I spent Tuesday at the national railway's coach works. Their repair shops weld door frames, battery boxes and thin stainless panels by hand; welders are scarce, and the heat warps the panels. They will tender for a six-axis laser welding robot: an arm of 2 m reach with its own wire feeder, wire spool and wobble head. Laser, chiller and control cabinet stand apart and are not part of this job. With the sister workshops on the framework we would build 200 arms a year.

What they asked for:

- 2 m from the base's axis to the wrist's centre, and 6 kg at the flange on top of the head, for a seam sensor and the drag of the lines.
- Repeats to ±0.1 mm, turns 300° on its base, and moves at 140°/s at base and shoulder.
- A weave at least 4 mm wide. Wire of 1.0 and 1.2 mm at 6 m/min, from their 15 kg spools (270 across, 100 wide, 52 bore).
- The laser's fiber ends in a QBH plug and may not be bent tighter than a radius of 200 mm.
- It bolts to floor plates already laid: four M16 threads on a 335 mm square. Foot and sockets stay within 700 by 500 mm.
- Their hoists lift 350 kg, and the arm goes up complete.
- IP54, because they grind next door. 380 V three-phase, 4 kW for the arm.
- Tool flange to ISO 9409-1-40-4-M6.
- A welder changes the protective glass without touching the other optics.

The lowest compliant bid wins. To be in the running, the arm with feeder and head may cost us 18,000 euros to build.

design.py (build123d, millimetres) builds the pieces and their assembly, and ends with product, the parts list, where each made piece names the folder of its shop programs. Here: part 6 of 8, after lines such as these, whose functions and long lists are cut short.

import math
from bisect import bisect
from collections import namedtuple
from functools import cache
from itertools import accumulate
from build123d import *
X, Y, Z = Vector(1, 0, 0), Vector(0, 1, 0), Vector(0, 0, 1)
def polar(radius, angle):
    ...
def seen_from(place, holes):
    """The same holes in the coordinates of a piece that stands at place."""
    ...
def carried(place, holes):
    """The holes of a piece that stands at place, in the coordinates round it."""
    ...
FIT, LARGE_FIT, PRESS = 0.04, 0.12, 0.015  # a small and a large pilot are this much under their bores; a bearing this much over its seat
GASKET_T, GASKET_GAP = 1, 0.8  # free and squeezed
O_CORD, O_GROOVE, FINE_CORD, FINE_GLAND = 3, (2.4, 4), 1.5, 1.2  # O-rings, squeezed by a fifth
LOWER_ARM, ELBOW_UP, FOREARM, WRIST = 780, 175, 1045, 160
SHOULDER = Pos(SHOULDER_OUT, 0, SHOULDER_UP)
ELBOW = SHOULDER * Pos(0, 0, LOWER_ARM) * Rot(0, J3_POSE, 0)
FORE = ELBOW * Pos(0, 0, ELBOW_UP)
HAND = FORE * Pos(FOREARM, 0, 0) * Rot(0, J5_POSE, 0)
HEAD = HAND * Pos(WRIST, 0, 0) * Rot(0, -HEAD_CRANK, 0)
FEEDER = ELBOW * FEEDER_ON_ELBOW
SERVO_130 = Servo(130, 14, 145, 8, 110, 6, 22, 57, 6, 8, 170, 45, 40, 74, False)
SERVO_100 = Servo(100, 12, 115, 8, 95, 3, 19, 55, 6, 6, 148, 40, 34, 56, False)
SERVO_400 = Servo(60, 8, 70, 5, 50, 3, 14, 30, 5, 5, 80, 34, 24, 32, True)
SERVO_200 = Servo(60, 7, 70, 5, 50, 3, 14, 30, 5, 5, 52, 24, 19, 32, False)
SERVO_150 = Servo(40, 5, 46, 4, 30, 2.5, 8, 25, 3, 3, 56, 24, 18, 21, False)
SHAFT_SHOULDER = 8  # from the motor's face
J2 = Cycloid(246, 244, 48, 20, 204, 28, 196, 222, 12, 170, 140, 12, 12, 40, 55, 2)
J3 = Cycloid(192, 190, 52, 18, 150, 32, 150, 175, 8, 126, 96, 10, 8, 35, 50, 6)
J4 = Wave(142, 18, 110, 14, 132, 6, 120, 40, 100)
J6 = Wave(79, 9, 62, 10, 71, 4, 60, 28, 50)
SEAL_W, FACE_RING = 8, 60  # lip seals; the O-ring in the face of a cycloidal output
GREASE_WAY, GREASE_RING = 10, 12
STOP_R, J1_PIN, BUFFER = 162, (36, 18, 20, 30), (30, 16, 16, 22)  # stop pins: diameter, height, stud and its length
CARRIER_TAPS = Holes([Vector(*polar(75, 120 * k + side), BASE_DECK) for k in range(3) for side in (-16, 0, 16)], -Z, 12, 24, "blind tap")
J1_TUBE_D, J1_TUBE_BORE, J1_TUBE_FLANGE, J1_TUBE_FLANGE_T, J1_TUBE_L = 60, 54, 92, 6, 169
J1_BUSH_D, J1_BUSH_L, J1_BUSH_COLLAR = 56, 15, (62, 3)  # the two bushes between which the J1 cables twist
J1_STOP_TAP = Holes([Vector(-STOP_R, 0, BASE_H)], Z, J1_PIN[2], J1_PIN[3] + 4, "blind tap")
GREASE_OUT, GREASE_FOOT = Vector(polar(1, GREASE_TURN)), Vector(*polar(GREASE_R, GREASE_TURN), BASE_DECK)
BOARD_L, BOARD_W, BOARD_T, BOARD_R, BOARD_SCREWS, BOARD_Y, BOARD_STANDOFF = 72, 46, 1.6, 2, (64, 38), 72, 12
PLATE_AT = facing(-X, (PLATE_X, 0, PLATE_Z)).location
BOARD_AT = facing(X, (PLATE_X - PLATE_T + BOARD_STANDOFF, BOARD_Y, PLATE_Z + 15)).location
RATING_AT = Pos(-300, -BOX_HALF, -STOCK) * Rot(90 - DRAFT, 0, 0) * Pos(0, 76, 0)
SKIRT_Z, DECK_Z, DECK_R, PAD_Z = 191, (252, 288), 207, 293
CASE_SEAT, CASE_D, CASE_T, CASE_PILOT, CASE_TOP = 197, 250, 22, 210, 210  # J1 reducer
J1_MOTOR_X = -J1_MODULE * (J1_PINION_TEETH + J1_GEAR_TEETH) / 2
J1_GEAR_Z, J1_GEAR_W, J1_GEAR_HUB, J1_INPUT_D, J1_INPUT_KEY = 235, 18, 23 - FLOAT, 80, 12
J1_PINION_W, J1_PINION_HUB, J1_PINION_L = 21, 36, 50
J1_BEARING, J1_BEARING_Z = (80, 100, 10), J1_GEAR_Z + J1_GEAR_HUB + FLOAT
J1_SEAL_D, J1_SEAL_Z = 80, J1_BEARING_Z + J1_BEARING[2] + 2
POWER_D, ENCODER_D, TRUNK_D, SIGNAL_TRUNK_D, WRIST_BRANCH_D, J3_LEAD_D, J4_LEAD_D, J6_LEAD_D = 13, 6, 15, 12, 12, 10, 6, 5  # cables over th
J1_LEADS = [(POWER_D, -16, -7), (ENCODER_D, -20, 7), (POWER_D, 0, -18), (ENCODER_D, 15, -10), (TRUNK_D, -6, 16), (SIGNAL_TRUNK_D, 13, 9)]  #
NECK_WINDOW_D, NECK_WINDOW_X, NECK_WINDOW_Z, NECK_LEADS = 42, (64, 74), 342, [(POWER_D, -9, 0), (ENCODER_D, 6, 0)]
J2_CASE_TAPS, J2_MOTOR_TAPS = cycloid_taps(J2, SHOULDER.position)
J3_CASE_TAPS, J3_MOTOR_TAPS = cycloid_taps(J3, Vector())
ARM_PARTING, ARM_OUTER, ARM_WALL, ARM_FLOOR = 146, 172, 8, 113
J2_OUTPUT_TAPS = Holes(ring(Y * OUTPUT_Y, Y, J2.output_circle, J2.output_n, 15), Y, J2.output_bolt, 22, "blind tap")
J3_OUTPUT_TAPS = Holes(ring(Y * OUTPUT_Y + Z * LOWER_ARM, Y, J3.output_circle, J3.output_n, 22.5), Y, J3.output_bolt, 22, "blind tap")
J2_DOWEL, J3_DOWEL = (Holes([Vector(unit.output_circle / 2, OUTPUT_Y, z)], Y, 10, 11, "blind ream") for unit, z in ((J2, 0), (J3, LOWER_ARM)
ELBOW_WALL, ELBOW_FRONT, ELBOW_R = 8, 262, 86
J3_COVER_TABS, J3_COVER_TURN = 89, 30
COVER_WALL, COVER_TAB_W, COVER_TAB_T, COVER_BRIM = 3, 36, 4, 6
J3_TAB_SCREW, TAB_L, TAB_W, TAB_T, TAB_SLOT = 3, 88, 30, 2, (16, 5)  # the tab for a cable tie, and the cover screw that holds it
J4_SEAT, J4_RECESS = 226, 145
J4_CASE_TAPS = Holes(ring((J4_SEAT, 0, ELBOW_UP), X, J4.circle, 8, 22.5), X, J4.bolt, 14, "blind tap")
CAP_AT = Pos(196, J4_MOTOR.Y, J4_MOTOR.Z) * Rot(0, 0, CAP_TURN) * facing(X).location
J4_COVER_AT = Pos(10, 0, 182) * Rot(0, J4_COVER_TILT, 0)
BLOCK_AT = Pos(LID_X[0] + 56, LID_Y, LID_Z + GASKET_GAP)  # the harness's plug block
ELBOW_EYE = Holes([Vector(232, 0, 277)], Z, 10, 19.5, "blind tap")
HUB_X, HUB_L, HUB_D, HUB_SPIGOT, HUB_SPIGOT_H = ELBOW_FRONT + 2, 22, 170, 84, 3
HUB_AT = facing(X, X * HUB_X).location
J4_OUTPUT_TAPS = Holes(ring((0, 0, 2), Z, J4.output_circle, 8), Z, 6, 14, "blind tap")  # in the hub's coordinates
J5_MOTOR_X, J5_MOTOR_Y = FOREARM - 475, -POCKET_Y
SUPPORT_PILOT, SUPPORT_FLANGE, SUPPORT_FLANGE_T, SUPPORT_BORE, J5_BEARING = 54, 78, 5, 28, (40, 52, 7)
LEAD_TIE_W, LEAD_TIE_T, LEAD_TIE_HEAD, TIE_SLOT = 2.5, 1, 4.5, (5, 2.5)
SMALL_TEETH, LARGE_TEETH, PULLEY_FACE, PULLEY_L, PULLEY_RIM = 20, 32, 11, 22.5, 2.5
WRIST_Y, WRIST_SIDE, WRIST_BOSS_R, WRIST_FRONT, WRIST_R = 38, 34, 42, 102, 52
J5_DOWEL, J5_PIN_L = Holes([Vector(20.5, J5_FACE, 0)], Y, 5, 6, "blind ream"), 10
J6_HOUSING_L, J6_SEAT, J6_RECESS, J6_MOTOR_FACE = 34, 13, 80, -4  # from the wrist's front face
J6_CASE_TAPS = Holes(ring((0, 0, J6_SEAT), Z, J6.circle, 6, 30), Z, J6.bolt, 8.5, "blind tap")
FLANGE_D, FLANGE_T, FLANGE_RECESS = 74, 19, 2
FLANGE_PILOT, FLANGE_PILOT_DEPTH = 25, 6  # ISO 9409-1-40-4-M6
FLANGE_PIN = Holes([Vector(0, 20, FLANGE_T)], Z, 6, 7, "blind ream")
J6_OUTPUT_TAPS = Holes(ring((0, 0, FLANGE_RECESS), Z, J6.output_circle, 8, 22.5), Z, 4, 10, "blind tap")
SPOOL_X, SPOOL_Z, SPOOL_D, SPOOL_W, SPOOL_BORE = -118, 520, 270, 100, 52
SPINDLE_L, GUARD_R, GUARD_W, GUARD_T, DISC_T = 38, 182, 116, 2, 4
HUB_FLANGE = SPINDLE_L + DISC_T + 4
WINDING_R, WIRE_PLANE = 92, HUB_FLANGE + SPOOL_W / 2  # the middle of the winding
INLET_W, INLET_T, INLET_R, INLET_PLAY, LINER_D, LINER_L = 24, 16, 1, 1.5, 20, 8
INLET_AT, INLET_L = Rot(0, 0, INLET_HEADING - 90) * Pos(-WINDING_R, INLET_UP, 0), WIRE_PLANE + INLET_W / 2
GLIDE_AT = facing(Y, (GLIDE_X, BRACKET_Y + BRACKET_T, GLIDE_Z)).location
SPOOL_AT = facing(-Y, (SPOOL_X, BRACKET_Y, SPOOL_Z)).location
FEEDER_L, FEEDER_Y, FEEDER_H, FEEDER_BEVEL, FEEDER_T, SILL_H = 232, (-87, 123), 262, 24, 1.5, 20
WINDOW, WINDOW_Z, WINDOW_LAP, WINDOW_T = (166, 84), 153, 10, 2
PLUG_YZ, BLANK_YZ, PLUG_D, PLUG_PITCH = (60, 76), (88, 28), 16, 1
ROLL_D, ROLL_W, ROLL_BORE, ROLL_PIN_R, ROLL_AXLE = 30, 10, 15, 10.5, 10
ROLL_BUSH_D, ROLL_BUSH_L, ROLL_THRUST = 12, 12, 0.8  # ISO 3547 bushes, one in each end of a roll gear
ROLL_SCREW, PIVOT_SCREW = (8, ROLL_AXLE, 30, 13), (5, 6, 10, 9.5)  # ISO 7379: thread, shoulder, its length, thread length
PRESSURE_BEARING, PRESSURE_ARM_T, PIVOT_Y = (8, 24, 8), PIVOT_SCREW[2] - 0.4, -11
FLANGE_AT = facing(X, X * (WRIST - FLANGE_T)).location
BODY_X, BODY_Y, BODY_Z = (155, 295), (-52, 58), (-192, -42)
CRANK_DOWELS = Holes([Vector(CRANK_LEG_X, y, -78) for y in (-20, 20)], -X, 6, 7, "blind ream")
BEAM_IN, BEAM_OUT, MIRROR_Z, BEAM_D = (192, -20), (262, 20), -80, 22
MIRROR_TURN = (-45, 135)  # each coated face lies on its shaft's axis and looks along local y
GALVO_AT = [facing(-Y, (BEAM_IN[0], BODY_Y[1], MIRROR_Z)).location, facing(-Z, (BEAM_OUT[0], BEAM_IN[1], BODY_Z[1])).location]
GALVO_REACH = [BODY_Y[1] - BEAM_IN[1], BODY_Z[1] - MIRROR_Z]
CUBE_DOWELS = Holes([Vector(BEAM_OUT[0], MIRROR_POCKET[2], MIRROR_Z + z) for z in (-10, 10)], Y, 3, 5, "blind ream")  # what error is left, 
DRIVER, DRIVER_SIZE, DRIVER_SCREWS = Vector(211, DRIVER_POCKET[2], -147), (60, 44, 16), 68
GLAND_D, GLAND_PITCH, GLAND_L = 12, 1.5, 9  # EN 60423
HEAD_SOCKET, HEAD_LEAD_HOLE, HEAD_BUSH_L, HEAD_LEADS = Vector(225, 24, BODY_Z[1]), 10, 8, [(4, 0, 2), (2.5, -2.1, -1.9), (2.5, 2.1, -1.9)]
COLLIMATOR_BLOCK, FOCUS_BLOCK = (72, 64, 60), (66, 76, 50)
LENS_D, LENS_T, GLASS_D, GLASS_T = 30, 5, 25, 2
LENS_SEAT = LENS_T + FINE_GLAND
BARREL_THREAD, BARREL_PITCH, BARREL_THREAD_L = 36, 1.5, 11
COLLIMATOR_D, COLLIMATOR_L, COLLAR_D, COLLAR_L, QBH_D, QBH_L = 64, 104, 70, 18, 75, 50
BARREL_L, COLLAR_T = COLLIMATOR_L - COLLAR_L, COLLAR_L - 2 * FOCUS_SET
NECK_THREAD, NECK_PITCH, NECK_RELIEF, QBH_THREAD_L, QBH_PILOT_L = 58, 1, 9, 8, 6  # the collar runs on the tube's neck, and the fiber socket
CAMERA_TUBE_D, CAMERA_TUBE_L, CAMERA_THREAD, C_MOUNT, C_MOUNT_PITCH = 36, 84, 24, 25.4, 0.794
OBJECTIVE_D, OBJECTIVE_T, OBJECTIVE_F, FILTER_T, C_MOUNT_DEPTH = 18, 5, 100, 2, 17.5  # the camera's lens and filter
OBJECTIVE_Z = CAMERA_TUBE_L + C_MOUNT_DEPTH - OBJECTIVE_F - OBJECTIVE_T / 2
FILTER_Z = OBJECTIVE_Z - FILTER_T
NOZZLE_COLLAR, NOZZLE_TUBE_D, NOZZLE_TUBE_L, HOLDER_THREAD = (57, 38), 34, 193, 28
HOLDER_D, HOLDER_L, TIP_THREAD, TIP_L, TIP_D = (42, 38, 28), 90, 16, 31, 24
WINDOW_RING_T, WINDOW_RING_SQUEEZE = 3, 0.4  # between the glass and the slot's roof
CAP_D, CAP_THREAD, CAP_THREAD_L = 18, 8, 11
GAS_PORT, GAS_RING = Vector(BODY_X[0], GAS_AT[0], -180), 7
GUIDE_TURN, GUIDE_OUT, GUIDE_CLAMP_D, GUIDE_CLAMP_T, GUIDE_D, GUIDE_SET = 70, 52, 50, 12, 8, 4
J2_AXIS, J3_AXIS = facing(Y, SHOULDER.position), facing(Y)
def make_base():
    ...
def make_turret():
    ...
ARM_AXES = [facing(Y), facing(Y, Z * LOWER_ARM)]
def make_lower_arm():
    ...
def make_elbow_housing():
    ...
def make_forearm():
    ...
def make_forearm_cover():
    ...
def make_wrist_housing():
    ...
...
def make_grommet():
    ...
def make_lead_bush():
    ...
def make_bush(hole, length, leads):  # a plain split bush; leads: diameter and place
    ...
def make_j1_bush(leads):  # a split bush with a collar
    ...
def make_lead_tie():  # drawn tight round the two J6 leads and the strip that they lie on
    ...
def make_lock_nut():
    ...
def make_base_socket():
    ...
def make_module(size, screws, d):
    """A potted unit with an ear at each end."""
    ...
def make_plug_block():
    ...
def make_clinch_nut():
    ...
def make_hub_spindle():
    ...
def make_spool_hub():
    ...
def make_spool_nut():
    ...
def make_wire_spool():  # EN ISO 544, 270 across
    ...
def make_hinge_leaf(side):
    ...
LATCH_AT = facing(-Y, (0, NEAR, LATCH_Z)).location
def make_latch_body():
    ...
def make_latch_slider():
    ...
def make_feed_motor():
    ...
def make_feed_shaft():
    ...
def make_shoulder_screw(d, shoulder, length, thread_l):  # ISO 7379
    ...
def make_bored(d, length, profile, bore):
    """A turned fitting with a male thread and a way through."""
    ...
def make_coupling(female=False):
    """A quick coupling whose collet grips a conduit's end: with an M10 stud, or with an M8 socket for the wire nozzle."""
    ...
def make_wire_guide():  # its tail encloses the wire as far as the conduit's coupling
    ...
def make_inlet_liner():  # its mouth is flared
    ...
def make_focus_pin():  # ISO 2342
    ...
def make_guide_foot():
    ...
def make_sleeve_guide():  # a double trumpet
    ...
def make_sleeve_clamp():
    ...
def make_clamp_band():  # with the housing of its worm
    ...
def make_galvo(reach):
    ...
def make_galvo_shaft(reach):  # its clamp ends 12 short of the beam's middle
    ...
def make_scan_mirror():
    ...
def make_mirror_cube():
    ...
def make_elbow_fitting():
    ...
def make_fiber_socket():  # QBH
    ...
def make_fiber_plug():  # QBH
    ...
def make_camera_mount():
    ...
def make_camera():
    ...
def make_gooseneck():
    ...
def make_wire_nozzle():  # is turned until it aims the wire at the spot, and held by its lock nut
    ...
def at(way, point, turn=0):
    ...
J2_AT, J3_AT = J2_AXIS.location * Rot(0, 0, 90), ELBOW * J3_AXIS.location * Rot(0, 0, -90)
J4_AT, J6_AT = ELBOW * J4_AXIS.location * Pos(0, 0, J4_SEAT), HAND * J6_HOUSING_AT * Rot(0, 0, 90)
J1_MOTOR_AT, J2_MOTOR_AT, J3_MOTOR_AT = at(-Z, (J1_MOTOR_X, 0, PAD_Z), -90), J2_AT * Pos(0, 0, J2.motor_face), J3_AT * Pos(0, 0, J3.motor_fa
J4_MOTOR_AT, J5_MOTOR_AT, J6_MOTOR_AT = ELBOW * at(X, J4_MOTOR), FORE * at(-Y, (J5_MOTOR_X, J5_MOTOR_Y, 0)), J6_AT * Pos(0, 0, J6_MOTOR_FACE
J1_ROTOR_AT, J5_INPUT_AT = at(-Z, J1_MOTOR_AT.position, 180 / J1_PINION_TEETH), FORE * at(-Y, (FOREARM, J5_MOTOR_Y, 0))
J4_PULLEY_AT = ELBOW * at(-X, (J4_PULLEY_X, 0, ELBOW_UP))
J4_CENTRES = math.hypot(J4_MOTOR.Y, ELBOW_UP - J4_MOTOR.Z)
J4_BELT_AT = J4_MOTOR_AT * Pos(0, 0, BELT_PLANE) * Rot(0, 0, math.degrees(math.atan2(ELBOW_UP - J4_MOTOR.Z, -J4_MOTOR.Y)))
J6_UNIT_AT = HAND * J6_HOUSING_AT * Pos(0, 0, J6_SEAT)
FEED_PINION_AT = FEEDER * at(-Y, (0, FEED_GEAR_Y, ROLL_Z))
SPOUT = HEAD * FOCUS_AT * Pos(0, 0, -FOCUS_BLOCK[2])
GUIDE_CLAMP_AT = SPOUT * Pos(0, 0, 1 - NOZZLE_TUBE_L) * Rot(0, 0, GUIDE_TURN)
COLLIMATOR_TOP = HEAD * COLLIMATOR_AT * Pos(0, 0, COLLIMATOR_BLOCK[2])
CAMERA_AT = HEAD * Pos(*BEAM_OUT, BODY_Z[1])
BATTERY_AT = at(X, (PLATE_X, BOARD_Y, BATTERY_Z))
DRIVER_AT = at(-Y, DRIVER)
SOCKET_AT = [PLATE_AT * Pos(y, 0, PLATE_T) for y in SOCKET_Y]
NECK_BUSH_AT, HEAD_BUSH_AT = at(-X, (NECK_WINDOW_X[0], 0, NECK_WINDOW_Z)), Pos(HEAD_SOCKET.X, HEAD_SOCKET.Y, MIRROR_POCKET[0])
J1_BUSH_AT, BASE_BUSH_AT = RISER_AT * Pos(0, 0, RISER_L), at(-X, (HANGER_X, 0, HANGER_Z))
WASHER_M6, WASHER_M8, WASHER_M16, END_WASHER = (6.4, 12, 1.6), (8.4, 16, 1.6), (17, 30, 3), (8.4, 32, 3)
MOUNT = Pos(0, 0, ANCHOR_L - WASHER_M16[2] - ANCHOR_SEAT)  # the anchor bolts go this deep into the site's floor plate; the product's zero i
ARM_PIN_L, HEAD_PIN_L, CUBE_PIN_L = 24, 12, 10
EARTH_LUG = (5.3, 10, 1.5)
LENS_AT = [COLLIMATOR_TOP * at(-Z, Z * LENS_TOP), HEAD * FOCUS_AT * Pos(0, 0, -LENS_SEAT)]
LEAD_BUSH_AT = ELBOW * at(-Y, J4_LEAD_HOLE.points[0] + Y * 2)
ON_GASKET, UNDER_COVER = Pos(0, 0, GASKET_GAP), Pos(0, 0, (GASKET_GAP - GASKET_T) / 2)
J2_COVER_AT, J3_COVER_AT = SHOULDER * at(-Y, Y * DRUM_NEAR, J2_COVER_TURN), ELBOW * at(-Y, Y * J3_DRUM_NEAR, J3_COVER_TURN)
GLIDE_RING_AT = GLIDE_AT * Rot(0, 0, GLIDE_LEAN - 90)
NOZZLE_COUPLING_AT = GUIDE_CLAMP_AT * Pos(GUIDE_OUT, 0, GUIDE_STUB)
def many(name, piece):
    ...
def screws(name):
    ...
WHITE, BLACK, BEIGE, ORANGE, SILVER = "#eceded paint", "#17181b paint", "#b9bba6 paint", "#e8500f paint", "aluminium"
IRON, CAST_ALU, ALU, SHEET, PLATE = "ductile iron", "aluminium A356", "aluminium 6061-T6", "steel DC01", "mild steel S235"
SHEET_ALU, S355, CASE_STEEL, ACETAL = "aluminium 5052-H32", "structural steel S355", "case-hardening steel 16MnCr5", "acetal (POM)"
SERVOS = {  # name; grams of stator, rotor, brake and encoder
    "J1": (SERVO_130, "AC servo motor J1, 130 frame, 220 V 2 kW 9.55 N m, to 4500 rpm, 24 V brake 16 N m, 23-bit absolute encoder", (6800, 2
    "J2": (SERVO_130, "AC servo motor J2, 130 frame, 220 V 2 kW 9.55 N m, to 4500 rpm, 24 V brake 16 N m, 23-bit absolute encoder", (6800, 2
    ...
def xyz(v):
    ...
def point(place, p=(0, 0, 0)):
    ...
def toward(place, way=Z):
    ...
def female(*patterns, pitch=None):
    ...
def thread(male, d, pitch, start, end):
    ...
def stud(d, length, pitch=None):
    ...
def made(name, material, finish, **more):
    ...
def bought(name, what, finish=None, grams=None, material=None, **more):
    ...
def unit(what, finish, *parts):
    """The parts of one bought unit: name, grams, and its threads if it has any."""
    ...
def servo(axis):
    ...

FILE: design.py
def cable(d, finish, *legs):
    """legs: body, frame, and points in it; a point may carry its direction as three more numbers."""
    spots = [(name, Vector(point(place, p[:3])), Vector(toward(place, Vector(p[3:]))) if len(p) > 3 else None) for name, place, *points in legs for p in points]
    chords = [(b[1] - a[1]).normalized() for a, b in zip(spots, spots[1:])]
    ways = [given or chords[max(k - 1, 0)] + chords[min(k, len(chords) - 1)] for k, (_, _, given) in enumerate(spots)]
    return {"d": d, "finish": finish, "through": [[name, [round(c, 1) for c in p], xyz(way.normalized())] for (name, p, _), way in zip(spots, ways)]}


if __name__ == "__main__":
    J2_OUTPUT_THREADS, J3_OUTPUT_THREADS = seen_from(ARM_AXES[0].location, J2_OUTPUT_TAPS)._replace(way=Z), seen_from(ELBOW * J3_AXIS.location, carried(SHOULDER, J3_OUTPUT_TAPS))
    J4_OUTPUT_THREADS = carried(Pos(0, 0, HUB_X - J4_SEAT), J4_OUTPUT_TAPS)
    J6_OUTPUT_THREADS = carried(Pos(0, 0, J6.output_h - FLANGE_RECESS), J6_OUTPUT_TAPS)
    J3_UNIT_AT = ELBOW * J3_AXIS.location
    assembly = Compound(children=[
        MOUNT * make_base(),  # Base-1
        MOUNT * PLATE_AT * make_connector_plate(),  # Connector plate-1
        MOUNT * PLATE_AT * ON_GASKET.inverse() * UNDER_COVER * make_connector_gasket(),  # Connector gasket-1
        MOUNT * SOCKET_AT[0] * make_base_socket(),  # Base socket-1
        MOUNT * SOCKET_AT[1] * make_base_socket(),  # Wrist socket-1
        MOUNT * SOCKET_AT[2] * make_base_socket(),  # Signal socket-1
        *many("Board standoff", make_ring(3, STANDOFF_D, BOARD_STANDOFF)),  # Board standoff
        MOUNT * BOARD_AT * make_battery_board(),  # Battery board-1
        MOUNT * BATTERY_AT * make_module((58, 28, 18), 70, 3),  # Encoder battery-1
        MOUNT * RATING_AT * make_rating_plate(),  # Rating plate-1
        *many("Anchor washer", make_ring(*WASHER_M16)),  # Anchor washer
        MOUNT * Pos(J1_STOP_TAP.points[0]) * make_stop_buffer(*J1_PIN),  # J1 stop pin-1
        *many("Stop buffer", make_stop_buffer(*BUFFER)),  # Stop buffer
        MOUNT * J1_TUBE_AT * make_j1_cable_tube(),  # J1 cable tube-1
        MOUNT * make_j1_hanger(),  # J1 hanger-1
        MOUNT * BASE_BUSH_AT * make_j1_bush([(d, y, x) for d, x, y in J1_LEADS]),  # Base bush-1
        MOUNT * make_j1_reducer_carrier(),  # J1 reducer carrier-1
        MOUNT * make_j1_reducer_case(),  # J1 reducer case-1
        MOUNT * make_j1_reducer_input(),  # J1 reducer input-1
        MOUNT * Pos(0, 0, CASE_SEAT + 6) * make_o_ring(groove_d(CASE_PILOT)),  # J1 O-ring-1
        MOUNT * Pos(0, 0, TUBE_RING_Z) * make_o_ring(TUBE_RING),  # Tube O-ring-1
        MOUNT * Pos(GREASE_FOOT + Z * O_GROOVE[0] / 2) * make_o_ring(GREASE_RING),  # Grease O-ring-1
        MOUNT * Pos(J1_MOTOR_X, 0, PAD_Z - O_GROOVE[0] / 2) * make_o_ring(SERVO_130.pilot),  # Motor O-ring-1
        *many("Output O-ring", make_o_ring(FACE_RING)),  # Output O-ring
        *many("Earth lug", make_ring(*EARTH_LUG)),  # Earth lug
        MOUNT * Pos(0, 0, J1_GEAR_Z) * make_j1_gear(),  # J1 gear-1
        MOUNT * Pos(0, 0, J1_BEARING_Z) * make_bearing_ring(*J1_BEARING, True),  # J1 bearing inner ring-1
        MOUNT * Pos(0, 0, J1_BEARING_Z) * make_bearing_ring(*J1_BEARING, False),  # J1 bearing outer ring-1
        MOUNT * Pos(0, 0, J1_SEAL_Z) * make_lip_seal(J1_TUBE_D, J1_SEAL_D),  # J1 lip seal-1
        MOUNT * RISER_FOOT_AT * make_j1_riser_foot(),  # J1 riser foot-1
        MOUNT * RISER_AT * make_j1_riser(),  # J1 riser-1
        MOUNT * J1_BUSH_AT * make_j1_bush(J1_LEADS),  # J1 bush-1
        MOUNT * NECK_BUSH_AT * make_bush(NECK_WINDOW_D, NECK_WINDOW_X[1] - NECK_WINDOW_X[0], NECK_LEADS),  # Neck bush-1
        MOUNT * make_turret(),  # Turret-1
        MOUNT * J1_MOTOR_AT * make_servo_stator(SERVO_130),  # J1 motor stator-1
        MOUNT * J1_ROTOR_AT * make_servo_rotor(SERVO_130),  # J1 motor rotor-1
        MOUNT * J1_MOTOR_AT * make_servo_brake(SERVO_130),  # J1 brake-1
        MOUNT * J1_MOTOR_AT * make_servo_encoder(SERVO_130),  # J1 encoder-1
        MOUNT * J1_ROTOR_AT * Pos(0, 0, SHAFT_SHOULDER) * make_j1_pinion(),  # J1 pinion-1
        MOUNT * J1_ROTOR_AT * Pos(0, 0, SHAFT_SHOULDER + J1_PINION_L) * make_ring(*END_WASHER),  # Pinion washer-1
        *many("Lifting eye M16", make_lifting_eye(16, 27, 35, 35, 63)),  # Lifting eye M16
        MOUNT * GLIDE_AT * make_guide_foot(),  # Guide foot-1
        MOUNT * GLIDE_RING_AT * make_sleeve_guide(),  # Sleeve guide-1
        MOUNT * J2_AXIS.location * make_cycloid_case(J2, seen_from(J2_AXIS.location, J2_CASE_TAPS)),  # J2 reducer case-1
        MOUNT * J2_AXIS.location * make_cycloid_output(J2, J2_OUTPUT_THREADS, seen_from(ARM_AXES[0].location, J2_DOWEL)),  # J2 reducer output-1
        MOUNT * J2_AT * make_cycloid_input(J2, SERVO_130),  # J2 reducer input-1
        MOUNT * J2_AT * Pos(0, 0, J2.seat - 8) * make_o_ring(groove_d(J2.pilot)),  # J2 O-ring-1
        MOUNT * J2_MOTOR_AT * at(-Z, Z * (SERVO_130.pilot_h + 1 + SEAL_W)) * make_lip_seal(J2.hub, J2.seal),  # J2 lip seal-1
        MOUNT * J2_MOTOR_AT * make_servo_stator(SERVO_130),  # J2 motor stator-1
        MOUNT * J2_MOTOR_AT * make_servo_rotor(SERVO_130),  # J2 motor rotor-1
        MOUNT * J2_MOTOR_AT * make_servo_brake(SERVO_130),  # J2 brake-1
        MOUNT * J2_MOTOR_AT * make_servo_encoder(SERVO_130),  # J2 encoder-1
        MOUNT * J2_COVER_AT * ON_GASKET * make_j2_motor_cover(),  # J2 motor cover-1
        MOUNT * J2_COVER_AT * UNDER_COVER * make_j2_cover_gasket(),  # J2 cover gasket-1
        MOUNT * make_spool_bracket(),  # Spool bracket-1
        MOUNT * SPOOL_AT * make_hub_spindle(),  # Hub spindle-1
        MOUNT * SPOOL_AT * make_spool_hub(),  # Spool hub-1
        MOUNT * SPOOL_AT * Pos(0, 0, SPINDLE_L) * make_guard_disc(),  # Guard disc-1
        MOUNT * SPOOL_AT * INLET_AT * make_wire_inlet(),  # Wire inlet-1
        MOUNT * SPOOL_AT * INLET_AT * at(-Y, (0, -INLET_T / 2, WIRE_PLANE)) * make_inlet_liner(),  # Inlet liner-1
        MOUNT * SPOOL_AT * Pos(0, 0, SPINDLE_L + DISC_T) * make_spool_guard(),  # Spool guard-1
        MOUNT * SPOOL_AT * Pos(0, 0, HUB_FLANGE) * make_wire_spool(),  # Wire spool-1
        MOUNT * SPOOL_AT * Pos(0, 0, HUB_FLANGE + SPOOL_W) * make_spool_nut(),  # Spool nut-1
        MOUNT * SHOULDER * make_lower_arm(),  # Lower arm-1
        MOUNT * SHOULDER * at(Y, Y * ARM_FLOOR) * make_j2_clamp_ring(),  # J2 clamp ring-1
        MOUNT * SHOULDER * at(Y, (0, ARM_FLOOR, LOWER_ARM)) * make_j3_clamp_ring(),  # J3 clamp ring-1
        *many("Arm dowel", make_diamond_pin(J2_DOWEL.d, J2_DOWEL.depth - 1, ARM_PIN_L)),  # Arm dowel
        *many("Zero plate", make_zero_plate()),  # Zero plate
        *many("Arm cover", make_arm_cover()),  # Arm cover
        *many("Grommet", make_grommet()),  # Grommet
        MOUNT * ELBOW * make_elbow_housing(),  # Elbow housing-1
        MOUNT * J3_UNIT_AT * make_cycloid_case(J3, seen_from(J3_AXIS.location, J3_CASE_TAPS)),  # J3 reducer case-1
        MOUNT * J3_UNIT_AT * make_cycloid_output(J3, J3_OUTPUT_THREADS, seen_from(J3_UNIT_AT, carried(SHOULDER, J3_DOWEL))),  # J3 reducer output-1
        MOUNT * J3_AT * make_cycloid_input(J3, SERVO_100),  # J3 reducer input-1
        MOUNT * J3_AT * Pos(0, 0, J3.seat - 8) * make_o_ring(groove_d(J3.pilot)),  # J3 O-ring-1
        MOUNT * J3_MOTOR_AT * at(-Z, Z * (SERVO_100.pilot_h + 1 + SEAL_W)) * make_lip_seal(J3.hub, J3.seal),  # J3 lip seal-1
        MOUNT * J3_MOTOR_AT * make_servo_stator(SERVO_100),  # J3 motor stator-1
        MOUNT * J3_MOTOR_AT * make_servo_rotor(SERVO_100),  # J3 motor rotor-1
        MOUNT * J3_MOTOR_AT * make_servo_brake(SERVO_100),  # J3 brake-1
        MOUNT * J3_MOTOR_AT * make_servo_encoder(SERVO_100),  # J3 encoder-1
        MOUNT * J3_COVER_AT * ON_GASKET * make_j3_motor_cover(),  # J3 motor cover-1
        MOUNT * J3_COVER_AT * UNDER_COVER * make_j3_cover_gasket(),  # J3 cover gasket-1
        MOUNT * J3_COVER_AT * Pos(*polar(J3_COVER_TABS, 90 * J3_TAB_SCREW), GASKET_GAP + COVER_TAB_T) * make_cable_tab(),  # Cable tab-1
        MOUNT * J4_AT * make_wave_case(J4, 44, seen_from(ELBOW.inverse() * J4_AT, J4_CASE_TAPS)),  # J4 reducer case-1
        MOUNT * J4_AT * make_wave_output(J4, 44, J4_OUTPUT_THREADS),  # J4 reducer output-1
        MOUNT * J4_AT * make_j4_wave_generator(),  # J4 wave generator-1
        MOUNT * J4_AT * Pos(0, 0, ELBOW_FRONT - J4_SEAT - SEAL_W) * make_lip_seal(J4.output, J4_RECESS),  # J4 lip seal-1
        MOUNT * J4_PULLEY_AT * make_j4_pulley(),  # J4 pulley-1
        MOUNT * J4_MOTOR_AT * make_servo_stator(SERVO_400),  # J4 motor stator-1
        MOUNT * J4_MOTOR_AT * make_servo_rotor(SERVO_400),  # J4 motor rotor-1
        MOUNT * J4_MOTOR_AT * make_servo_brake(SERVO_400),  # J4 brake-1
        MOUNT * J4_MOTOR_AT * make_servo_encoder(SERVO_400),  # J4 encoder-1
        *many("Small pulley", make_small_pulley()),  # Small pulley
        *many("Shaft washer", make_shaft_washer()),  # Shaft washer
        MOUNT * J4_BELT_AT * make_belt(J4_CENTRES, LARGE_TEETH),  # J4 belt-1
        MOUNT * ELBOW * J4_COVER_AT * make_j4_motor_cover(),  # J4 motor cover-1
        MOUNT * ELBOW * CAP_AT * ON_GASKET * make_belt_cap(),  # Belt cap-1
        MOUNT * ELBOW * CAP_AT * UNDER_COVER * make_belt_cap_gasket(),  # Belt cap gasket-1
        MOUNT * FEEDER * LID_AT * ON_GASKET.inverse() * UNDER_COVER * make_lid_gasket(),  # Lid gasket-1
        MOUNT * LEAD_BUSH_AT * make_lead_bush(),  # Lead bush-1

        MOUNT * FEEDER * LID_AT * make_elbow_lid(),  # Elbow lid-1
        MOUNT * FEEDER * BLOCK_AT * make_plug_block(),  # Plug block-1
        MOUNT * ELBOW * Pos(ELBOW_EYE.points[0]) * Rot(0, 0, 20) * make_lifting_eye(10, 17, 25, 25, 45),  # Lifting eye M10-1
        MOUNT * FORE * HUB_AT * make_j4_hub(),  # J4 hub-1
        MOUNT * FORE * HUB_AT * J4_TUBE_AT * make_j4_cable_tube(),  # J4 cable tube-1
        MOUNT * FORE * make_forearm(),  # Forearm-1
        *many("Forearm cover", make_forearm_cover()),  # Forearm cover
        *many("Forearm gasket", make_forearm_gasket()),  # Forearm gasket
        MOUNT * FORE * at(-Y, (J5_MOTOR_X, J5_MOTOR_Y, 0)) * make_j5_motor_plate(),  # J5 motor plate-1
        MOUNT * J5_MOTOR_AT * make_servo_stator(SERVO_200),  # J5 motor stator-1
        MOUNT * J5_MOTOR_AT * make_servo_rotor(SERVO_200),  # J5 motor rotor-1
        MOUNT * J5_MOTOR_AT * make_servo_brake(SERVO_200),  # J5 brake-1
        MOUNT * J5_MOTOR_AT * make_servo_encoder(SERVO_200),  # J5 encoder-1
        MOUNT * FORE * at(-Y, (J5_MOTOR_X, J5_MOTOR_Y - BELT_PLANE, 0)) * make_belt(FOREARM - J5_MOTOR_X, SMALL_TEETH),  # J5 belt-1
        MOUNT * FORE * J5_AT * make_j5_reducer_case(),  # J5 reducer case-1
        MOUNT * HAND * Pos(-FOREARM, 0, 0) * J5_AT * make_j5_reducer_output(),  # J5 reducer output-1
        MOUNT * J5_INPUT_AT * make_j5_wave_generator(),  # J5 wave generator-1
        MOUNT * FORE * SUPPORT_AT * make_j5_support(),  # J5 support-1
        MOUNT * FORE * FORK_AT * make_j5_lead_bracket(),  # J5 lead bracket-1
        MOUNT * HAND * REEL_HUB_AT * make_j5_reel_hub(),  # J5 reel hub-1
        MOUNT * HAND * make_j5_cable_reel(),  # J5 cable reel-1
        *many("Lead tie", make_lead_tie()),  # Lead tie
        MOUNT * HAND * at(-Y, Y * WRIST_Y) * make_bearing_ring(*J5_BEARING, True),  # J5 bearing inner ring-1
        MOUNT * HAND * at(-Y, Y * WRIST_Y) * make_bearing_ring(*J5_BEARING, False),  # J5 bearing outer ring-1
        MOUNT * HAND * make_wrist_housing(),  # Wrist housing-1
        MOUNT * HAND * J5_RING_AT * make_j5_clamp_ring(),  # J5 clamp ring-1
        MOUNT * HAND * at(-Y, J5_DOWEL.points[0] + Y * J5_PIN_L / 2) * make_diamond_pin(J5_DOWEL.d, J5_PIN_L / 2, J5_PIN_L),  # J5 dowel-1
        MOUNT * HAND * J6_HOUSING_AT * make_j6_housing(),  # J6 housing-1
        MOUNT * J6_MOTOR_AT * make_servo_stator(SERVO_150),  # J6 motor stator-1
        MOUNT * J6_MOTOR_AT * make_servo_rotor(SERVO_150),  # J6 motor rotor-1
        MOUNT * J6_MOTOR_AT * make_servo_brake(SERVO_150),  # J6 brake-1
        MOUNT * J6_MOTOR_AT * make_servo_encoder(SERVO_150),  # J6 encoder-1
        MOUNT * J6_UNIT_AT * make_wave_case(J6, 22, carried(Pos(0, 0, -J6_SEAT), J6_CASE_TAPS)),  # J6 reducer case-1
        MOUNT * J6_UNIT_AT * make_wave_output(J6, 22, J6_OUTPUT_THREADS),  # J6 reducer output-1
        MOUNT * J6_AT * make_j6_wave_generator(),  # J6 wave generator-1
        MOUNT * J6_AT * Pos(0, 0, J6_HOUSING_L + 2 - SEAL_W) * make_lip_seal(J6.output, J6_RECESS),  # J6 lip seal-1
        MOUNT * HAND * FLANGE_AT * make_tool_flange(),  # Tool flange-1
        MOUNT * HAND * FLANGE_AT * Pos(0, 0, FLANGE_T - FLANGE_PILOT_DEPTH) * make_pilot_ring(),  # Pilot ring-1
        MOUNT * HAND * FLANGE_AT * Pos(FLANGE_PIN.points[0] - Z * 6) * make_ring(0, 6, 12),  # Flange pin-1
        MOUNT * HEAD * make_head_bracket(),  # Head bracket-1
        MOUNT * HEAD * make_head_adapter(),  # Head adapter-1
        MOUNT * HEAD * make_head_body(),  # Head body-1
        *many("Head dowel", make_ring(0, CRANK_DOWELS.d, HEAD_PIN_L)),  # Head dowel
        *many("Head diamond pin", make_diamond_pin(CRANK_DOWELS.d, HEAD_PIN_L / 2, HEAD_PIN_L)),  # Head diamond pin
        *many("Cube dowel", make_ring(0, CUBE_DOWELS.d, CUBE_PIN_L)),  # Cube dowel
        MOUNT * HEAD * Pos(*BEAM_OUT, BODY_Z[0]) * make_beam_tube(),  # Beam tube-1
        MOUNT * HEAD * HEAD_BUSH_AT * make_bush(HEAD_LEAD_HOLE, HEAD_BUSH_L, HEAD_LEADS),  # Head bush-1
        MOUNT * HEAD * HEAD_COVER_AT[0] * UNDER_COVER * make_mirror_gasket(),  # Mirror gasket-1
        MOUNT * HEAD * HEAD_COVER_AT[1] * UNDER_COVER * make_driver_gasket(),  # Driver gasket-1
        MOUNT * HEAD * HEAD_COVER_AT[0] * ON_GASKET * make_mirror_cover(),  # Mirror cover-1
        MOUNT * HEAD * HEAD_COVER_AT[1] * ON_GASKET * make_driver_cover(),  # Driver cover-1
        MOUNT * HEAD * SINK_AT * make_heat_sink(),  # Heat sink-1
        MOUNT * HEAD * GAS_BLOCK_AT * make_gas_block(),  # Gas block-1
        MOUNT * HEAD * at(-X, GAS_PORT - X * FINE_GLAND / 2) * make_o_ring(GAS_RING, FINE_CORD),  # Gas O-ring-1
        MOUNT * HEAD * DRIVER_AT * make_module(DRIVER_SIZE, DRIVER_SCREWS, 3),  # Mirror driver-1
        MOUNT * HEAD * GALVO_AT[0] * make_galvo(GALVO_REACH[0]),  # Galvo X-1
        MOUNT * HEAD * GALVO_AT[0] * Rot(0, 0, MIRROR_TURN[0]) * make_galvo_shaft(GALVO_REACH[0]),  # Galvo X shaft-1
        MOUNT * HEAD * GALVO_AT[1] * make_galvo(GALVO_REACH[1]),  # Galvo Y-1
        MOUNT * HEAD * GALVO_AT[1] * Rot(0, 0, MIRROR_TURN[1]) * make_galvo_shaft(GALVO_REACH[1]),  # Galvo Y shaft-1
        *many("Scan mirror", make_scan_mirror()),  # Scan mirror
        MOUNT * HEAD * make_mirror_cube(),  # Mirror cube-1
        MOUNT * HEAD * Pos(HEAD_SOCKET) * make_bored(GLAND_D, GLAND_L, [(8, 0), (8, 22), (6, 30)], 8),  # Head gland-1
        MOUNT * HEAD * COLLIMATOR_AT * make_collimator_block(),  # Collimator block-1
        MOUNT * COLLIMATOR_TOP * make_collimator_tube(),  # Collimator tube-1
        MOUNT * COLLIMATOR_TOP * Pos(0, 0, SPRING_FLOOR) * make_focus_spring(),  # Focus spring-1
        MOUNT * COLLIMATOR_TOP * make_lens_carrier(),  # Lens carrier-1
        *many("Focus pin", make_focus_pin()),  # Focus pin
        MOUNT * COLLIMATOR_TOP * Pos(0, 0, COLLAR_Z) * make_focus_collar(),  # Focus collar-1
        MOUNT * COLLIMATOR_TOP * Pos(0, 0, COLLIMATOR_L) * make_fiber_socket(),  # Fiber socket-1
        MOUNT * COLLIMATOR_TOP * Pos(0, 0, COLLIMATOR_L + QBH_L) * make_ring(24.2, 56, 8),  # Fiber lock ring-1
        MOUNT * COLLIMATOR_TOP * Pos(0, 0, COLLIMATOR_L + QBH_L) * make_fiber_plug(),  # Fiber plug-1
        MOUNT * LENS_AT[0] * make_ring(0, LENS_D, LENS_T),  # Collimating lens-1
        MOUNT * LENS_AT[1] * make_ring(0, LENS_D, LENS_T),  # Focus lens-1
        *many("Lens O-ring", make_o_ring(LENS_D - 2 * FINE_CORD, FINE_CORD)),  # Lens O-ring
        MOUNT * LENS_AT[0] * Pos(0, 0, LENS_SEAT) * make_lens_sleeve(),  # Lens sleeve-1
        *many("Port cap", make_port_cap()),  # Port cap
        *many("Elbow fitting", make_elbow_fitting()),  # Elbow fitting
        MOUNT * CAMERA_AT * make_camera_tube(),  # Camera tube-1
        MOUNT * CAMERA_AT * Pos(0, 0, OBJECTIVE_Z) * make_ring(0, OBJECTIVE_D, OBJECTIVE_T),  # Camera lens-1
        MOUNT * CAMERA_AT * Pos(0, 0, FILTER_Z) * make_ring(0, OBJECTIVE_D, FILTER_T),  # Camera filter-1
        MOUNT * CAMERA_AT * Pos(0, 0, CAMERA_TUBE_L) * make_camera_mount(),  # Camera mount-1
        MOUNT * CAMERA_AT * Pos(0, 0, CAMERA_TUBE_L + 18) * make_camera(),  # Camera-1
        MOUNT * HEAD * FOCUS_AT * make_focus_block(),  # Focus block-1
        MOUNT * HEAD * FOCUS_AT * make_window_drawer(),  # Window drawer-1
        MOUNT * HEAD * FOCUS_AT * DRAWER_AT * UNDER_COVER * make_drawer_gasket(),  # Drawer gasket-1
        *many("Protective window", make_ring(0, GLASS_D, GLASS_T)),  # Protective window
        *many("Window ring", make_ring(BEAM_D, GLASS_D + 0.15, WINDOW_RING_T)),  # Window ring
        MOUNT * SPOUT * make_nozzle_tube(),  # Nozzle tube-1
        MOUNT * SPOUT * Pos(0, 0, -NOZZLE_TUBE_L) * make_nozzle_holder(),  # Nozzle holder-1
        MOUNT * SPOUT * Pos(0, 0, -NOZZLE_TUBE_L - HOLDER_L) * make_nozzle(),  # Nozzle-1
        MOUNT * GUIDE_CLAMP_AT * make_guide_clamp(),  # Guide clamp-1
        MOUNT * GUIDE_CLAMP_AT * Pos(GUIDE_OUT, 0, 0) * make_wire_nozzle(),  # Wire nozzle-1
        MOUNT * GUIDE_CLAMP_AT * Pos(GUIDE_OUT, 0, GUIDE_CLAMP_T) * make_thin_nut(GUIDE_D, 13, 4),  # Wire nozzle nut-1
        MOUNT * NOZZLE_COUPLING_AT * make_coupling(female=True),  # Nozzle coupling-1
        MOUNT * HEAD * make_gooseneck(),  # Gooseneck-1
        MOUNT * FEEDER * make_sleeve_rail(),  # Sleeve rail-1
        *many("Sleeve clamp", make_sleeve_clamp()),  # Sleeve clamp
        *many("Clamp band", make_clamp_band()),  # Clamp band
        MOUNT * FEEDER * make_feeder_channel(),  # Feeder channel-1
        MOUNT * FEEDER * make_feeder_case(),  # Feeder case-1
        *many("Clinch nut", make_clinch_nut()),  # Clinch nut
        *many("Feeder end", make_feeder_end()),  # Feeder end
        *many("Port plate", make_port_plate()),  # Port plate
        *many("Conduit coupling", make_coupling()),  # Conduit coupling
        *many("Feeder socket", make_studded(PLUG_D, 8, [(12, 0), (12, 16), (10, 18), (10, 36), (6, 48)])),  # Feeder socket
        *many("Blanking plug", make_studded(PLUG_D, 8, [(14, 0), (14, 5), (12, 8)])),  # Blanking plug
        *many("Lock nut", make_lock_nut()),  # Lock nut
        MOUNT * FEEDER * make_hinge_leaf(1),  # Hinge case leaf-1
        MOUNT * FEEDER * make_hinge_leaf(-1),  # Hinge door leaf-1
        MOUNT * FEEDER * make_feeder_door(),  # Feeder door-1
        MOUNT * FEEDER * at(Y, (0, NEAR + FEEDER_T, WINDOW_Z)) * make_feeder_window(),  # Feeder window-1
        MOUNT * FEEDER * LATCH_AT * make_latch_body(),  # Latch body-1
        MOUNT * FEEDER * LATCH_AT * make_latch_slider(),  # Latch slider-1
        MOUNT * FEEDER * make_feeder_partition(),  # Feeder partition-1
        MOUNT * FEEDER * make_feed_plate(),  # Feed plate-1
        MOUNT * FEEDER * make_centre_guide(),  # Centre guide-1
        MOUNT * FEEDER * make_feed_motor(),  # Feed motor-1
        MOUNT * FEED_PINION_AT * make_feed_shaft(),  # Feed motor shaft-1
        MOUNT * FEED_PINION_AT * make_feed_pinion(),  # Feed pinion-1
        *many("Roll gear", make_roll_gear()),  # Roll gear
        *many("Roll bush", make_ring(ROLL_AXLE, ROLL_BUSH_D + 2 * PRESS, ROLL_BUSH_L)),  # Roll bush
        *many("Roll pin", make_ring(0, 3, 12)),  # Roll pin
        *many("Drive roll", make_drive_roll()),  # Drive roll
        *many("Roll axle", make_shoulder_screw(*ROLL_SCREW)),  # Roll axle
        *many("Pressure arm", make_pressure_arm()),  # Pressure arm
        *many("Arm pivot", make_shoulder_screw(*PIVOT_SCREW)),  # Arm pivot
        *many("Roll washer", make_ring(*WASHER_M8)),  # Roll washer
        *many("Pressure roll", make_ring(*PRESSURE_BEARING)),  # Pressure roll
        *many("Pressure stud", make_eye_bolt()),  # Pressure stud
        *many("Spring washer", make_ring(*WASHER_M6)),  # Spring washer
        *many("Pressure spring", make_pressure_spring()),  # Pressure spring
        *many("Pressure knob", make_pressure_knob()),  # Pressure knob
        *many("Wire guide", make_wire_guide()),  # Wire guide
        *screws("Anchor bolt"),  # Anchor bolt
        *screws("J1 carrier screw"),  # J1 carrier screw
        *screws("J1 tube screw"),  # J1 tube screw
        *screws("J1 hanger screw"),  # J1 hanger screw
        *screws("Connector plate screw"),  # Connector plate screw
        *screws("Socket screw"),  # Socket screw
        *screws("Board screw"),  # Board screw
        *screws("Battery screw"),  # Battery screw
        *screws("Earth screw"),  # Earth screw
        *screws("Base grease plug"),  # Base grease plug
        *screws("Rating plate screw"),  # Rating plate screw
        *screws("J1 case screw"),  # J1 case screw
        *screws("J1 motor screw"),  # J1 motor screw
        *screws("J1 riser screw"),  # J1 riser screw
        *screws("J2 case screw"),  # J2 case screw
        *screws("J2 motor screw"),  # J2 motor screw
        *screws("J2 cover screw"),  # J2 cover screw
        *screws("Turret grease plug"),  # Turret grease plug
        *screws("Spool bracket screw"),  # Spool bracket screw
        *screws("Spindle screw"),  # Spindle screw
        *screws("Guard screw"),  # Guard screw
        *screws("Sleeve guide screw"),  # Sleeve guide screw
        *screws("J1 pinion screw"),  # J1 pinion screw
        *screws("J2 input screw"),  # J2 input screw
        *screws("J3 input screw"),  # J3 input screw
        *screws("J2 output screw"),  # J2 output screw
        *screws("J3 output screw"),  # J3 output screw
        *screws("Arm cover screw"),  # Arm cover screw
        *screws("Arm grease plug"),  # Arm grease plug
        *screws("Earth screw for the arm"),  # Earth screw for the arm
        *screws("Zero plate screw"),  # Zero plate screw
        *screws("J3 case screw"),  # J3 case screw
        *screws("J3 motor screw"),  # J3 motor screw
        *screws("J3 cover screw"),  # J3 cover screw
        *screws("J3 cover tab screw"),  # J3 cover tab screw
        *screws("Elbow grease plug"),  # Elbow grease plug
        *screws("J4 case screw"),  # J4 case screw
        *screws("J4 motor screw"),  # J4 motor screw
        *screws("Inlet screw"),  # Inlet screw
        *screws("Belt cap screw"),  # Belt cap screw
        *screws("J4 cover screw"),  # J4 cover screw
        *screws("Lid screw"),  # Lid screw
        *screws("Plug block screw"),  # Plug block screw
        *screws("Rail screw"),  # Rail screw
        *screws("Channel screw"),  # Channel screw
        *screws("Clamp screw"),  # Clamp screw
        *screws("Port plate screw"),  # Port plate screw
        *screws("Partition screw"),  # Partition screw
        *screws("Feed motor screw"),  # Feed motor screw
        *screws("Centre guide screw"),  # Centre guide screw
        *screws("Pressure roll screw"),  # Pressure roll screw
        *screws("Feed pinion set screw"),  # Feed pinion set screw
        *screws("J4 pulley set screw"),  # J4 pulley set screw
        *screws("Pulley screw"),  # Pulley screw
        *screws("J4 hub screw"),  # J4 hub screw
        *screws("J4 tube screw"),  # J4 tube screw
        *screws("Forearm screw"),  # Forearm screw
        *screws("J5 case screw"),  # J5 case screw
        *screws("J5 support screw"),  # J5 support screw
        *screws("J5 plate screw"),  # J5 plate screw
        *screws("J5 motor screw"),  # J5 motor screw
        *screws("Forearm cover screw"),  # Forearm cover screw
        *screws("J5 output screw"),  # J5 output screw
        *screws("J5 reel screw"),  # J5 reel screw
        *screws("J6 housing screw"),  # J6 housing screw
        *screws("J6 case screw"),  # J6 case screw
        *screws("J6 motor screw"),  # J6 motor screw
        *screws("J6 input screw"),  # J6 input screw
        *screws("Flange screw"),  # Flange screw
        *screws("Bracket screw"),  # Bracket screw
        *screws("Adapter screw"),  # Adapter screw
        *screws("Head screw"),  # Head screw
        *screws("Mirror cover screw"),  # Mirror cover screw
        *screws("Driver cover screw"),  # Driver cover screw
        *screws("Heat sink screw"),  # Heat sink screw
        *screws("Driver screw"),  # Driver screw
        *screws("Galvo screw"),  # Galvo screw
        *screws("Cube screw"),  # Cube screw
        *screws("Collimator screw"),  # Collimator screw
        *screws("Focus block screw"),  # Focus block screw
        *screws("Gas block screw"),  # Gas block screw
        *screws("Drawer screw"),  # Drawer screw
        *screws("Water plug"),  # Water plug
        *screws("Focus lock screw"),  # Focus lock screw
        *screws("Guide set screw"),  # Guide set screw
    ])

    pieces = {
        **made("Base", IRON, WHITE), **made("Turret", IRON, WHITE), **made("Lower arm", CAST_ALU, WHITE),
        **made("Elbow housing", CAST_ALU, WHITE), **made("Forearm", CAST_ALU, WHITE), **made("Forearm cover", CAST_ALU, WHITE), **made("Wrist housing", CAST_ALU, WHITE),
        **made("J1 gear", CASE_STEEL, "steel"), **made("J1 pinion", CASE_STEEL, "steel"),
        **made("J1 cable tube", ALU, SILVER), **made("J4 cable tube", ACETAL, "black plastic"),
        **made("J1 hanger", PLATE, "zinc steel"), **made("J1 riser", PLATE, WHITE), **made("J1 riser foot", PLATE, WHITE),
        **made("J5 lead bracket", SHEET_ALU, SILVER), **made("J5 reel hub", ALU, SILVER), **made("J5 cable reel", "PA12", "white plastic"),
        **made("J4 hub", ALU, WHITE), **made("J5 support", ALU, SILVER), **made("J6 housing", ALU, WHITE), **made("Tool flange", "steel C45", "nickel"),
        **made("J2 clamp ring", S355, "blackened steel"), **made("J3 clamp ring", S355, "blackened steel"), **made("J5 clamp ring", "steel C45", "blackened steel"),
        **made("Shaft washer", SHEET, "zinc steel"), **made("J5 motor plate", PLATE, "zinc steel"),
        **made("J2 motor cover", "ABS", "#111214 plastic"), **made("J3 motor cover", "ABS", "#111214 plastic"), **made("J4 motor cover", SHEET_ALU, BLACK),
        **made("Belt cap", SHEET_ALU, "#34353a paint"), **made("Arm cover", SHEET_ALU, WHITE), **made("Elbow lid", SHEET_ALU, BLACK), **made("Connector plate", PLATE, "zinc steel"),
        **{name: part for place in ("Forearm", "Belt cap", "Lid", "Connector", "J2 cover", "J3 cover", "Mirror", "Driver", "Drawer") for name, part in made(f"{place} gasket", "rubber", "black rubber").items()},
        **made("Wire inlet", "steel C45", "blackened steel"), **made("Centre guide", "steel C45", "blackened steel"), **made("Beam tube", ALU, SILVER), **made("Cable tab", SHEET, BLACK), **made("Zero plate", SHEET_ALU, SILVER),
        **made("Rating plate", SHEET_ALU, SILVER), **made("Battery board", "FR4", "green plastic"),
        **made("Spool bracket", PLATE, BLACK), **made("Guard disc", "acrylic", "clear dark grey plastic"), **made("Spool guard", "acrylic", "clear dark grey plastic"),
        **made("Sleeve rail", SHEET_ALU, BLACK), **made("Feeder channel", SHEET_ALU, BLACK), **made("Feeder case", SHEET, BEIGE), **made("Feeder end", SHEET, BEIGE), **made("Feeder door", SHEET, BEIGE),
        **made("Feeder window", "acrylic", "clear dark grey plastic"), **made("Port plate", SHEET_ALU, BLACK), **made("Feeder partition", SHEET_ALU, "#34353a paint"),
        **made("Feed plate", ALU, SILVER), **made("Feed pinion", "steel C45", "blackened steel"), **made("Roll gear", "steel C45", "blackened steel"), **made("Drive roll", "tool steel O1", "steel"),
        **made("Pressure arm", ALU, SILVER), **made("Pressure spring", "spring steel", "steel"), **made("Pressure knob", ALU, SILVER),
        **made("Pilot ring", "stainless steel 303", "stainless steel"), **made("Head bracket", ALU, SILVER), **made("Head adapter", ALU, SILVER),
        **made("Head body", ALU, SILVER, threads=female(CAMERA_TAP, pitch=BARREL_PITCH)),
        **made("Mirror cover", ALU, ORANGE), **made("Driver cover", SHEET_ALU, ORANGE), **made("Heat sink", ALU, ORANGE), **made("Gas block", ALU, ORANGE), **made("Window drawer", ALU, ORANGE),
        **made("Port cap", ALU, ORANGE, threads=stud(CAP_THREAD, CAP_THREAD_L)),
        **made("Collimator block", ALU, SILVER, threads=thread(False, BARREL_THREAD, BARREL_PITCH, COLLIMATOR_BLOCK[2], COLLIMATOR_BLOCK[2] - BARREL_DEPTH) + female(COLLIMATOR_HOLES[-1])),
        **made("Focus block", ALU, SILVER, threads=thread(False, BARREL_THREAD, BARREL_PITCH, -FOCUS_BLOCK[2], BARREL_DEPTH - FOCUS_BLOCK[2]) + female(FOCUS_HOLES[-1])),
        **made("Collimator tube", ALU, SILVER, threads=stud(BARREL_THREAD, BARREL_THREAD_L, BARREL_PITCH) + thread(True, NECK_THREAD, NECK_PITCH, BARREL_L + NECK_RELIEF, NECK_TOP)),
        **made("Focus collar", ALU, SILVER, threads=thread(False, NECK_THREAD, NECK_PITCH, COLLAR_STEP, COLLAR_T)), **made("Focus spring", "spring steel", "steel"),

        **made("Lens carrier", ALU, SILVER, threads=thread(False, BARREL_THREAD, BARREL_PITCH, SLIDE_FOOT, SLIDE_FOOT + BARREL_DEPTH)),
        **made("Lens sleeve", ALU, SILVER, threads=thread(True, BARREL_THREAD, BARREL_PITCH, LENS_SLEEVE_NOSE, LENS_SLEEVE_L)),
        **made("Camera tube", ALU, SILVER, threads=stud(CAMERA_THREAD, 9, BARREL_PITCH) + thread(True, C_MOUNT, C_MOUNT_PITCH, CAMERA_TUBE_L, CAMERA_TUBE_L + 5)),
        **made("Nozzle tube", ALU, SILVER, threads=thread(True, BARREL_THREAD, BARREL_PITCH, 0, BARREL_THREAD_L) + thread(True, HOLDER_THREAD, BARREL_PITCH, -NOZZLE_TUBE_L, -NOZZLE_TUBE_L - BARREL_THREAD_L)),
        **made("Nozzle holder", ALU, SILVER, threads=thread(False, HOLDER_THREAD, BARREL_PITCH, 0, -BARREL_DEPTH) + thread(False, TIP_THREAD, 1, -HOLDER_L, 10 - HOLDER_L)),
        **made("Nozzle", "copper", "copper", threads=thread(True, TIP_THREAD, 1, 0, 8)), **made("Guide clamp", ALU, SILVER),
        **{name: part for axis in SERVOS for name, part in servo(axis).items()},
        **unit("hollow cycloidal reducer RV-120C, ratio 36.75, 1176 N m, with main bearings for 3920 N m of tilt", "blackened steel", ("J1 reducer case", 5800), ("J1 reducer carrier", 12200, female(CARRIER_TAPS)), ("J1 reducer input", 1500)),
        **unit("cycloidal reducer RV-110E, ratio 161, 1078 N m, with main bearings", "blackened steel", ("J2 reducer case", 7400), ("J2 reducer output", 9500, female(J2_OUTPUT_THREADS)), ("J2 reducer input", 500)),
        **unit("cycloidal reducer RV-40E, ratio 121, 412 N m, with main bearings", "blackened steel", ("J3 reducer case", 4000), ("J3 reducer output", 4950, female(J3_OUTPUT_THREADS)), ("J3 reducer input", 350)),
        **unit("hollow strain wave reducer size 32, ratio 50, with crossed roller bearing", "steel", ("J4 reducer case", 1300), ("J4 reducer output", 1400, female(J4_OUTPUT_THREADS)), ("J4 wave generator", 600)),
        **unit("high-torque strain wave reducer size 20, ratio 120, with crossed roller bearing", "steel", ("J5 reducer case", 430), ("J5 reducer output", 250, female(J5_THREADS)), ("J5 wave generator", 130, female(shaft_tap(SERVO_200)))),
        **unit("high-torque strain wave reducer size 17, ratio 80, with crossed roller bearing", "steel", ("J6 reducer case", 250), ("J6 reducer output", 380, female(J6_OUTPUT_THREADS)), ("J6 wave generator", 50)),
        **unit("ball bearing 61816, 80 x 100 x 10", "steel", ("J1 bearing inner ring", 70), ("J1 bearing outer ring", 80)),
        **unit("sealed ball bearing 61808-2RS, 40 x 52 x 7", "steel", ("J5 bearing inner ring", 15), ("J5 bearing outer ring", 18)),
        **{name: part for axis, bore, outside in (("J1", J1_TUBE_D, J1_SEAL_D), ("J2", J2.hub, J2.seal), ("J3", J3.hub, J3.seal), ("J4", J4.output, J4_RECESS), ("J6", J6.output, J6_RECESS))
           for name, part in bought(f"{axis} lip seal", f"radial shaft seal {bore} x {outside} x {SEAL_W}", "black rubber", round(outside * 0.4), "rubber NBR").items()},
        **{name: part for axis, pilot in (("J1", CASE_PILOT), ("J2", J2.pilot), ("J3", J3.pilot))
           for name, part in bought(f"{axis} O-ring", f"ORING {groove_d(pilot):g}x{O_CORD}", "black rubber", material="rubber NBR").items()},
        **{name: part for place, bore, cord in (("Tube", TUBE_RING, O_CORD), ("Grease", GREASE_RING, O_CORD), ("Motor", SERVO_130.pilot, O_CORD), ("Output", FACE_RING, O_CORD), ("Lens", LENS_D - 2 * FINE_CORD, FINE_CORD), ("Gas", GAS_RING, FINE_CORD))
           for name, part in bought(f"{place} O-ring", f"ORING {bore:g}x{cord:g}", "black rubber", material="rubber FKM" if cord < O_CORD else "rubber NBR").items()},
        **bought("J4 belt", "toothed belt HTD 400-5M-9, 5 mm pitch", "black rubber", 15, "rubber CR"), **bought("J5 belt", "toothed belt HTD 1050-5M-9, 5 mm pitch", "black rubber", 38, "rubber CR"),
        **bought("Small pulley", "toothed pulley HTD 20-5M-9, bored 14 H7 with keyway", SILVER, 40, "aluminium"),
        **bought("J4 pulley", "toothed pulley HTD 32-5M-9, bored 38 H7 with two M5 set screw holes", SILVER, 60, "aluminium", threads=female(*PULLEY_TAPS)),
        **bought("J1 stop pin", "stop pin 36 x 18, class 12.9 with M20 stud and polyurethane collar", "#202124 plastic", 180, threads=stud(*J1_PIN[2:])),
        **bought("Stop buffer", "stop pin 30 x 16, class 12.9 with M16 stud and polyurethane collar 7 thick", "#202124 plastic", 70, threads=stud(*BUFFER[2:])),
        **bought("Lifting eye M16", "lifting eye DIN 580 M16, yellow zinc", "brass", 290, "steel", threads=stud(16, 27)), **bought("Lifting eye M10", "lifting eye DIN 580 M10", WHITE, 110, "steel", threads=stud(10, 17)),
        **bought("Grommet", f"split cable bush for a 44 hole, grips cables of {TRUNK_D} and {SIGNAL_TRUNK_D}", "black rubber", 16, "rubber EPDM"), **bought("Lead bush", f"split cable bush for a 24 hole, grips two cables of {J4_LEAD_D}", "black rubber", 4, "rubber EPDM"),
        **{name: part for place in ("J1", "Base")
           for name, part in bought(f"{place} bush", f"split cable bush with collar for a {J1_BUSH_D} hole, grips six cables of {ENCODER_D} to {TRUNK_D}", "black rubber", 42, "rubber EPDM").items()},
        **bought("Lead tie", f"cable tie {LEAD_TIE_W} x 100", "black plastic", 0.2),
        **bought("Neck bush", f"split cable bush for a 42 hole, grips cables of {POWER_D} and {ENCODER_D}", "black rubber", 15, "rubber EPDM"),
        **bought("Head bush", "split cable bush for a 10 hole, grips three leads of 2.5 to 4", "black rubber", 1, "rubber FKM"),
        **bought("Earth lug", "ring terminal M5 with toothed washer", "nickel", material="brass"), **bought("Lock nut", "lock nut M16 x 1", "nickel", 3, "brass", threads=thread(False, PLUG_D, PLUG_PITCH, 0, 4)),
        **bought("Pinion washer", "shaft end washer 8.4 x 32 x 3", "steel", 17, "steel"),
        **bought("Anchor washer", "ISO7089 M16", "blackened steel"), **bought("Roll washer", "ISO7089 M8"), **bought("Board standoff", f"STANDOFF M3x{BOARD_STANDOFF}"), **bought("Clinch nut", "CLINCH M5"),
